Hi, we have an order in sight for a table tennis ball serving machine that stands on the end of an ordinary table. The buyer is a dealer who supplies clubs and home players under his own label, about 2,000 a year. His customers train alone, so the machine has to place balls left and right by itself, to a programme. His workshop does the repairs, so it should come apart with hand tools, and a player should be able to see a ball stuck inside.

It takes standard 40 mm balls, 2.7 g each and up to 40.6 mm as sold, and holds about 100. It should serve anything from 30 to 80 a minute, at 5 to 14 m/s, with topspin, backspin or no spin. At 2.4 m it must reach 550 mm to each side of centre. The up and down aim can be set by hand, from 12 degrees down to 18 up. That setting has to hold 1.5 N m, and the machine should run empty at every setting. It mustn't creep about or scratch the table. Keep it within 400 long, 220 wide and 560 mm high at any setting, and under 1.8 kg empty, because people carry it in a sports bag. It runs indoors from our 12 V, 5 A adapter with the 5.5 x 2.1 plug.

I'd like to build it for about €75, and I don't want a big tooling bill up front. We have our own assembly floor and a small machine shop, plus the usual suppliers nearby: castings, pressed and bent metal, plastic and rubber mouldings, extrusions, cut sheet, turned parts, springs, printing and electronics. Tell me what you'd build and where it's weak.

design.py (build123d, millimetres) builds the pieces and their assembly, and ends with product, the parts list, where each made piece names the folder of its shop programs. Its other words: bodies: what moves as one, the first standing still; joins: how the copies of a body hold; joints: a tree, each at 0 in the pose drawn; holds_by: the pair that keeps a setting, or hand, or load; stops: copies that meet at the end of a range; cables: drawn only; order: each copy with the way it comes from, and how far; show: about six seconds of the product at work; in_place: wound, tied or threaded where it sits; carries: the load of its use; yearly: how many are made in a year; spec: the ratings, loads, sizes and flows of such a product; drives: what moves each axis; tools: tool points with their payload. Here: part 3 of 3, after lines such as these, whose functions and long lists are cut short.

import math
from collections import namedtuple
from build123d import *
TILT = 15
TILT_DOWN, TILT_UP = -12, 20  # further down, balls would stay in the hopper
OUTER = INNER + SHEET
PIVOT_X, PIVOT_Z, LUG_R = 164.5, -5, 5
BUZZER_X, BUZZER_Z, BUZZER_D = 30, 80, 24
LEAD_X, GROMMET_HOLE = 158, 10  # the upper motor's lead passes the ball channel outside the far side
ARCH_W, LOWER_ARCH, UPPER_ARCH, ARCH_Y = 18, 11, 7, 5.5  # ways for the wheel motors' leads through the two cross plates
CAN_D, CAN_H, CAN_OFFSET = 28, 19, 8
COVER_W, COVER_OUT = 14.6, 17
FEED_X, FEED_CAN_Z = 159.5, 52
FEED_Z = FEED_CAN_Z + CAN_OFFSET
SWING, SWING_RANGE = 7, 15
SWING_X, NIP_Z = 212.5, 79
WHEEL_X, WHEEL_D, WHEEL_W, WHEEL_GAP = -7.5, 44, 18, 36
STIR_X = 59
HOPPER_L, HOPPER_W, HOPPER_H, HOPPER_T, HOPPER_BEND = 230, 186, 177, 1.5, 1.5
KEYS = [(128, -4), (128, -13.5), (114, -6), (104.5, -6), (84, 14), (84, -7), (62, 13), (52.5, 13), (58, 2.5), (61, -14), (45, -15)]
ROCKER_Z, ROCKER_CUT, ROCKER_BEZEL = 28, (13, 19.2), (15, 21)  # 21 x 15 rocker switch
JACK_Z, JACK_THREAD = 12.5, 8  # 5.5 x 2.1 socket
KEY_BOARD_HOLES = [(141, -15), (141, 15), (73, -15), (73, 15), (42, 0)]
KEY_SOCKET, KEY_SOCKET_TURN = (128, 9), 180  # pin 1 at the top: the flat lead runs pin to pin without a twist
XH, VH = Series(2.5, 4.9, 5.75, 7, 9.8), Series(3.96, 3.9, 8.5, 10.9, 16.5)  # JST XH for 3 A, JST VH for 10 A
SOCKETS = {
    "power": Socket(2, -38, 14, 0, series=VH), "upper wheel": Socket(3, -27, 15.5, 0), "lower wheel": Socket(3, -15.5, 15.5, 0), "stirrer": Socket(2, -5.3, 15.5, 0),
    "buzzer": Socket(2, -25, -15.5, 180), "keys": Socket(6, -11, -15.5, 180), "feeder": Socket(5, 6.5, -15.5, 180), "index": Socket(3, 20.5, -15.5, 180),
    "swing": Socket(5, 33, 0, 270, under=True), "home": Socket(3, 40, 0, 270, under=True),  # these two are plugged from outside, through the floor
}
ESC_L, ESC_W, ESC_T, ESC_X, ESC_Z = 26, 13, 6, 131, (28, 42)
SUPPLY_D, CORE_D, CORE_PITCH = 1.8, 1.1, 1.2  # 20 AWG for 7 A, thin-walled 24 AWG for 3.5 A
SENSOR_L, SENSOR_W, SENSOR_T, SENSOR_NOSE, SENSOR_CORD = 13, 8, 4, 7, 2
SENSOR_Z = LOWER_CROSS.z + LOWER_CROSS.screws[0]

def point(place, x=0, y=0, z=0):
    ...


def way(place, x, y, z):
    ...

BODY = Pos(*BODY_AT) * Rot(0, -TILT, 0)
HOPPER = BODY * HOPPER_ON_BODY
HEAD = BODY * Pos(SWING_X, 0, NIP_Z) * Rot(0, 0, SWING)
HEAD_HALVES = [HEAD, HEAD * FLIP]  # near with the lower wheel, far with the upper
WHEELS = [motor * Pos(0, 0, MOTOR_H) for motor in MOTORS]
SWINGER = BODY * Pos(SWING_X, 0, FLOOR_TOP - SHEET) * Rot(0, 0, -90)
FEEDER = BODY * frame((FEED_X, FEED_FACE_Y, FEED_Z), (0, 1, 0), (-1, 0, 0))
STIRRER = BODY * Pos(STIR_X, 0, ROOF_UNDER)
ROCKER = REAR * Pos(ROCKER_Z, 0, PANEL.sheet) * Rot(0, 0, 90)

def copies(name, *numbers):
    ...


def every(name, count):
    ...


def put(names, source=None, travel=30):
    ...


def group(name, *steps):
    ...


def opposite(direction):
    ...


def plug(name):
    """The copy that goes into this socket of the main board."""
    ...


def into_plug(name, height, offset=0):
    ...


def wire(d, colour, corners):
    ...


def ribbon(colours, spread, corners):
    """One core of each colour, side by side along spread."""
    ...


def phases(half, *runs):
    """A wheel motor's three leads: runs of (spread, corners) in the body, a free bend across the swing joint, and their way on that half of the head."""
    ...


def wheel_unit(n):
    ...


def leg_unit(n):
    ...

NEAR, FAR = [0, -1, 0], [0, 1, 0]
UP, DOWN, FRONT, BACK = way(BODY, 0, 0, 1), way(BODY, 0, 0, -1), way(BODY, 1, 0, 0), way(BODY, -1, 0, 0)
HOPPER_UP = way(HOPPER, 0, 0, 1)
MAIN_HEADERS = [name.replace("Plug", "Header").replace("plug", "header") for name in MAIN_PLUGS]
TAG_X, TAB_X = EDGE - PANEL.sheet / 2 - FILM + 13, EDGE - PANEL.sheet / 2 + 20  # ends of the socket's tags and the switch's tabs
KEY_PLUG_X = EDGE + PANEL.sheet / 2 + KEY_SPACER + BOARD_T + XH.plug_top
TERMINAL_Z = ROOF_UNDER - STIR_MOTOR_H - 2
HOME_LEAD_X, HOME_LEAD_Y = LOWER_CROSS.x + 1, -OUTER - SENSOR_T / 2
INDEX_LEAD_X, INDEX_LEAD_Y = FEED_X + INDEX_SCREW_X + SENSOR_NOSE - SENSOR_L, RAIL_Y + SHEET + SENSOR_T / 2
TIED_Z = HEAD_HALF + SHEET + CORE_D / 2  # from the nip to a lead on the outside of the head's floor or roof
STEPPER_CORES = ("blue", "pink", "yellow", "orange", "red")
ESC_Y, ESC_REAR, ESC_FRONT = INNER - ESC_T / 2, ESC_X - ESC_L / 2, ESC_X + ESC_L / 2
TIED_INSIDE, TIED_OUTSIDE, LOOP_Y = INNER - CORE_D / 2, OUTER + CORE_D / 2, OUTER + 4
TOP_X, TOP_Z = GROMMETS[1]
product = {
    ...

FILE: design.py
    "joints": [
        {"name": "tilt", "type": "hinge", "on": "pedestal", "moves": "body", "at": point(BODY, PIVOT_X, 0, PIVOT_Z), "axis": NEAR, "range": [TILT_DOWN - TILT, TILT_UP - TILT],
         "holds_by": ["Friction washer-1", "Far side-1"]},
        {"name": "swing", "type": "hinge", "on": "body", "moves": "head", "at": point(SWINGER), "axis": UP, "range": [-SWING_RANGE - SWING, SWING_RANGE - SWING]},
        {"name": "lower wheel", "type": "hinge", "on": "head", "moves": "lower wheel", "at": point(WHEELS[0]), "axis": way(WHEELS[0], 0, 0, 1)},
        {"name": "upper wheel", "type": "hinge", "on": "head", "moves": "upper wheel", "at": point(WHEELS[1]), "axis": way(WHEELS[1], 0, 0, 1)},
        {"name": "feeder", "type": "hinge", "on": "body", "moves": "feeder", "at": point(FEEDER), "axis": FAR},
        {"name": "stirrer", "type": "hinge", "on": "body", "moves": "stirrer", "at": point(STIRRER), "axis": UP},
        {"name": "power", "type": "hinge", "on": "body", "moves": "rocker", "at": point(ROCKER, 0, 0, 1), "axis": way(ROCKER, 0, 1, 0), "range": [0, 20],
         "holds_by": ["Rocker-1", "Power switch-1"]},
    ],
    "stops": [{"joint": "tilt", "at": end - TILT, "between": ["Far side-1", "Thumb screw-1"]} for end in (TILT_DOWN, TILT_UP)],
    "drives": [
        {"joint": "swing", "by": ["Swing stepper-1", "Swing shaft-1"], "rated": 0.034, "peak": 0.034, "speed": 60},
        {"joint": "feeder", "by": ["Feed stepper-1", "Feed shaft-1"], "rated": 0.009, "peak": 0.009, "speed": 180},  # a stroke is 15 degrees back and 105 on: 90 balls a minute
        {"joint": "lower wheel", "by": ["Motor windings-1", "Motor bell-1"], "rated": 0.01, "peak": 0.03, "speed": 54000},  # 9000 rpm: 20.7 m/s at the rim
        {"joint": "upper wheel", "by": ["Motor windings-2", "Motor bell-2"], "rated": 0.01, "peak": 0.03, "speed": 54000},
        {"joint": "stirrer", "by": ["Stirrer motor-1", "Stirrer shaft-1"], "rated": 0.13, "peak": 0.4, "speed": 900},
    ],
    "tools": [
        {"on": "Head floor-1", "at": point(HEAD, WHEEL_X), "payload_kg": 0.0027},  # one ball
        {"on": "Hopper floor-1", "at": point(HOPPER, HOPPER_L / 2, 0, HOPPER_H / 2), "payload_kg": 0.27},  # a hundred balls
    ],
    # Supply: a 12 V 5 A adapter (not drawn) at the 5 A power socket. Its pin goes through the rocker switch, which is the stop and cuts every drive, to the
    # main board's 10 A "power" plug, a 5 A resettable fuse, a crowbar diode and 470 uF; its sleeve returns to the same plug.
    #   two speed controllers, each 0.65 A in play, 1.25 A at rated torque and top speed, and limited to 1.6 A when a ball brakes or blocks its wheel. That gives the peak
    #   torque (3.35 A in the phases) to 4500 rpm and 0.014 N m at 9000, which makes up a ball's 0.6 J in 45 ms. 3-core leads with supply, ground and pulse
    #   from the "wheel" plugs; three phases to each motor;
    #   stirrer motor, 0.45 A and 1.3 A stalled (MOSFET with flyback diode, and a resettable fuse that holds 0.45 A and trips below 1.3); feed and swing steppers, 0.12 A each (a MOSFET and a flyback diode for each coil,
    #   5-core leads); buzzer, 15 mA (MOSFET).
    # 5 V rail, 78M05, 65 mA: ATmega328P, home and index sensors (3-core leads), key board (6-core lead: keys on a resistor ladder, lamps on a shift register).
    # The wheels need no encoders, and no axis has a brake. The swing counts its steps from the home sensor, and ends every move turning to the left, which takes up
    # its gears' backlash. The feeder counts from the index sensor, which sets its count again at each turn and shows a stall, so a ball leaves only when the head
    # has arrived. Every stroke begins 15 degrees backward, which seats a ball that has landed on an arm's tip.
    # Each wheel motor's lead is tied to the head on its centre line, 21 behind the swing axis, and crosses to the body under the head's floor or over its roof.
    # Its bullet plugs lie at the speed controller; each such lead is drawn as one run
    "cables": [
        wire(SUPPLY_D, "red", [(TAG_X, 0, JACK_Z), (30, 0, JACK_Z), (30, 0, ROCKER_Z), (TAB_X, 0, ROCKER_Z)]),
        wire(SUPPLY_D, "red", [(TAB_X, 7, ROCKER_Z), (30, 7, ROCKER_Z), (46, 14, 35), *into_plug("power", 35, -VH.pitch / 2)]),
        wire(SUPPLY_D, "black", [(TAG_X, 2.8, JACK_Z), (24, 2.8, JACK_Z), (42, 19.5, 22), (56, 18, 38), *into_plug("power", 38, VH.pitch / 2)]),
        *[wire(CORE_D, colour, [(STIR_X - 1, 9 * side, TERMINAL_Z), (48, 9 * side, TERMINAL_Z), (48, 5 + 2 * side, 36 - side), (96, 5 + 2 * side, 36 - side),
                                *into_plug("stirrer", 36 - side, -side * XH.pitch / 2)]) for side, colour in ((1, "red"), (-1, "black"))],
        *ribbon(("black", "red"), (1, 0, 1), [(BUZZER_X, 10.3 - OUTER, BUZZER_Z), (BUZZER_X, -6, BUZZER_Z), (BUZZER_X, -12, 27), *into_plug("buzzer", 27)]),
        *ribbon(("red", *["grey"] * 5), (1, 0, 1), [(KEY_PLUG_X, KEY_SOCKET[1], KEY_SOCKET[0]), (37, KEY_SOCKET[1], KEY_SOCKET[0]), (37, -2, 35), *into_plug("keys", 35)]),
        *ribbon(STEPPER_CORES, (1, 0, -1), [(FEED_X, -19, FEED_CAN_Z - COVER_OUT), (FEED_X, -19, 27.5), (129, -19, 27.5), *into_plug("feeder", 27.5)]),
        *ribbon(STEPPER_CORES, (0, 1, 0), [(SWING_X - CAN_OFFSET - COVER_OUT, 0, -12), *into_plug("swing", -12)]),
        # the home sensor's lead stays outside and is plugged from below
        wire(SENSOR_CORD, "black", [(HOME_LEAD_X, HOME_LEAD_Y, SENSOR_Z - SENSOR_W / 2), (HOME_LEAD_X, HOME_LEAD_Y, -9.5), (HOME_LEAD_X, -11, -9.5), *into_plug("home", -9.5)]),
        wire(SENSOR_CORD, "black", [(INDEX_LEAD_X, INDEX_LEAD_Y, FEED_Z), (127, INDEX_LEAD_Y, FEED_Z), (127, -4, 48), *into_plug("index", 34)]),
        *[core for socket, z in zip(("lower wheel", "upper wheel"), ESC_Z)
          for core in ribbon(("red", "black", "white"), (1, 0, -1), [(ESC_REAR, ESC_Y, z), (ESC_REAR - 12, ESC_Y, z), *into_plug(socket, z)])],
        *phases(HEAD_HALVES[0], ((0, 0, -1), [(ESC_FRONT, ESC_Y, ESC_Z[0]), (147, ESC_Y, ESC_Z[0]), (153, TIED_INSIDE, ESC_Z[0]), (166, TIED_INSIDE, ESC_Z[0])]),
                ((0, 1, 0), [(168, ARCH_Y, NIP_Z - TIED_Z), (174, ARCH_Y, NIP_Z - TIED_Z)])),
        *phases(HEAD_HALVES[1], ((-1, 0, 1), [(ESC_FRONT, ESC_Y, ESC_Z[1]), (147.5, ESC_Y, ESC_Z[1]), (151, 14.5, ESC_Z[1]), (LEAD_X, 14.5, ESC_Z[1]), (LEAD_X, LOOP_Y, ESC_Z[1]),
                                              (LEAD_X, LOOP_Y, 51), (LEAD_X, TIED_OUTSIDE, 57), (LEAD_X, TIED_OUTSIDE, 112), (TOP_X, LOOP_Y, 124), (TOP_X, LOOP_Y, TOP_Z), (TOP_X, 12, TOP_Z)]),
                ((-1, -1, 0), [(TOP_X, -ARCH_Y, NIP_Z + TIED_Z), (174, -ARCH_Y, NIP_Z + TIED_Z)])),
    ],
    "order": [
        leg_unit(1), leg_unit(2),
        group("near cheek", put("Near cheek-1"), put("Pivot washer-1", FAR)),
        put("Far cheek-1"), put(["Pivot washer-2", "Friction washer-1"], NEAR), put(every("Brace", 2), NEAR),
        put(copies("Brace nut", 1, 2), [-1, 0, 0]), put(copies("Brace nut", 3, 4), [1, 0, 0]), put("@near cheek", NEAR),
        put(copies("Brace screw", 1, 3), NEAR), put(copies("Brace screw", 2, 4), FAR), put(copies("Leg nut", 2, 3), NEAR), put(copies("Leg nut", 1, 4), FAR),
        put("@leg 1", [-1, 0, 0]), put("@leg 2", [1, 0, 0]), put(copies("Leg screw", 1, 2), [-1, 0, 0]), put(copies("Leg screw", 3, 4), [1, 0, 0]),
        put("Clamp bar-1", [0, 0, 1], 60), put("Bar screw-1", NEAR),

        # a tyre isn't pushed on: it is moulded round its hub
        *[group(f"wheel {n}", put(f"Wheel hub-{n}"), put(f"Tyre-{n}", way(WHEELS[n - 1], 0, 0, 1))) for n in (1, 2)],
        *wheel_unit(1), *wheel_unit(2),
        group("head", put("Head floor-1"), put("Swing hub-1", DOWN), put(every("Hub screw", 2), UP), put("@wheel unit 1", UP), put("@wheel unit 2", UP, 140), put("Head roof-1", UP),
              put(copies("Head screw", 2, 3), UP), put(copies("Head screw", 1, 4), DOWN), {"put": every("Head tie", 2), "in_place": "tied"}),
        group("main board", put("Main board-1"), *[put([header for header, socket in zip(MAIN_HEADERS, SOCKETS.values()) if socket.under == under], side) for under, side in ((False, UP), (True, DOWN))]),
        group("roof", put("Roof-1"), put("Pivot post-1", DOWN), put("Post screw-1", UP)),
        # the head is lowered onto the swing stepper's shaft and the roof onto the head; the three then go into the far side as one
        group("nose", put("Floor-1"), put(every("Board spacer", 4), UP), put("@main board", UP), put(every("Board screw", 4), UP), put(every("Board nut", 4), DOWN),
              put(copies("Body nut", 3, 4), DOWN), put(["Swing stepper-1", "Swing shaft-1"], DOWN), put(every("Swing screw", 2), UP), put(every("Swing washer", 2), DOWN),
              put(every("Swing nut", 2), DOWN), put(plug("swing"), DOWN), put("Thrust washer-1", UP), put("@head", UP), put("Hub set screw-1", way(HEAD, 1, 0, 0)), put("@roof", UP)),
        group("key board", put("Key board-1"), put(every("Key switch", len(KEYS)), BACK), put("Header 6-way-2", FRONT), put("Plug 6-way-2", FRONT)),
        group("rear panel", put("Rear panel-1"), put("Key mat-1", FRONT), put(every("Panel screw", len(KEY_BOARD_HOLES)), BACK), put(every("Panel spacer", len(KEY_BOARD_HOLES)), FRONT),
              put("@key board", FRONT), put(every("Panel nut", len(KEY_BOARD_HOLES)), FRONT), put("Overlay-1", BACK),
              put("Power socket-1", BACK), put("Socket nut-1", FRONT), put(["Power switch-1", "Rocker-1"], BACK)),
        group("rear roof", put("Rear roof-1"), put(["Stirrer motor-1", "Stirrer shaft-1"], DOWN), put(every("Stirrer screw", 2), UP), put("Stirrer stem-1", UP),
              put("Set screw-1", NEAR), put(every("Seat screw", 2), DOWN, 80), put(every("Seat nut", 2), UP, 80), put(copies("Body nut", 5, 6), UP)),
        group("rear floor", put("Rear floor-1"), put(copies("Body nut", 1, 2), DOWN)),
        group("upper cross plate", put("Upper cross plate-1"), put(copies("Body nut", 7, 8), FRONT), put("Hood-1", DOWN)),
        group("lower cross plate", put("Lower cross plate-1"), put(copies("Body nut", 9, 10), FRONT)),
        group("rotor", put("Feed rotor-1"), put("Index magnet-1", FAR)),
        group("far rail", put("Far rail-1"), put("Index sensor-1", FAR), put("Index screw-1", NEAR), put("Index nut-1", FAR)),
        group("near side", put("Near side-1"), put(copies("Standoff", 1, 2), FAR), put(copies("Standoff screw", 1, 2), NEAR), put("Near rail-1", FAR), put(every("Ear spacer", 2), FAR),
              put(["Feed stepper-1", "Feed shaft-1"], FAR), put(every("Ear washer", 2), FAR), put(every("Ear screw", 2), FAR), put("@rotor", FAR), put("Buzzer-1", FAR)),
        # the inner plugs go in while the body is open; feeder and buzzer have 100 of spare lead, to reach from the near side as it lies beside the body
        group("body", put("Far side-1"), put(every("Grommet", 2), FAR), put(every("Speed controller", 2), NEAR),
              put(copies("Standoff", 3, 4), NEAR), put(copies("Standoff screw", 3, 4), FAR), put("@far rail", NEAR), put(every("Rail screw", 2), NEAR),
              put(["Partition-1", "Ramp-1", "Ceiling-1"], NEAR, 70),
              *[put(f"@{name}", NEAR, 70) for name in ("nose", "rear panel", "rear floor", "rear roof", "upper cross plate", "lower cross plate")],
              {"put": every("Cable tie", 2), "in_place": "tied"},
              {"put": [plug(name) for name, socket in SOCKETS.items() if not socket.under], "path": [[10 * v for v in UP], [60 * v for v in NEAR]]}, put("@near side", NEAR, 60),
              put(copies("Body screw", 1, 3, 5, 7), NEAR), put(copies("Body screw", 2, 4, 6, 8, 9), FAR), put("Home sensor-1", NEAR), put("Sensor screw-1", NEAR), put(plug("home"), DOWN),
              put(["Guide label-1", "Name label-1"], NEAR), put("Name label-2", FAR)),
        put("@body", [0, 0, 1], 120), put("Pivot screw-1", NEAR), put("Pivot screw-2", FAR),
        put("Clamp washer-1", FAR), put("Wave washer-1", FAR), put("Thumb screw-1", FAR),
        *[{"put": [f"Pivot nut-{n}"], "path": [[0, inward, 0], [20, 0, -20], [30, 0, 0]]} for n, inward in ((1, 10), (2, -10))],

        group("hopper floor", put("Hopper floor-1"), put(every("Corner bracket", 4), opposite(HOPPER_UP)), put(every("Bracket screw", 4), HOPPER_UP),
              put(every("Bracket nut", 4), opposite(HOPPER_UP))),
        put("Hopper seat-1", UP, 80), put("@hopper floor", UP, 80), put(every("Hopper washer", 2), UP, 80), put(every("Deck post", 2), UP, 80),
        put("Deck-1", UP, 80), put(every("Deck screw", 2), UP, 80), put("Stirrer whip-1", UP, 60), put("Whip washer-1", UP, 60), put("Whip screw-1", UP, 60),
        group("hopper wall", put("Hopper wall-1"), put("Chute-1", opposite(HOPPER_UP), 80)), put("@hopper wall", HOPPER_UP, 60),
    ],
    "show": [
        {"move": {"power": 20}, "seconds": 0.3},
        {"move": {"tilt": -25}, "seconds": 1},
        {"move": {"swing": -22, "feeder": 135, "stirrer": 1080, "lower wheel": 2520, "upper wheel": 2520}, "seconds": 1.3, "steady": True},
        {"move": {"swing": 8, "feeder": 270, "stirrer": 2160, "lower wheel": 5040, "upper wheel": 5040}, "seconds": 1.3, "steady": True},
        {"move": {"tilt": 0}, "seconds": 1},
        {"move": {"swing": 0, "feeder": 405, "stirrer": 3240, "lower wheel": 7560, "upper wheel": 7560}, "seconds": 1.3, "steady": True},
    ],
    # Full and nose down, its centre of mass lies 59 behind the front cups' centres and it stands free to 13 degrees.
    # Full and nose up, it lies 50 ahead of the rear cups' centres and it stands free to about 12.
    "carries": [{"on": ["Hopper floor-1"], "newtons": 2.7}],
    "spec": {
        "grams": 1620,
        "volts": 12, "watts": 60,  # the adapter's rating: it draws 25 in play
        "loads": [{"joint": "tilt", "newton_metres": 1.5}],
    },
}
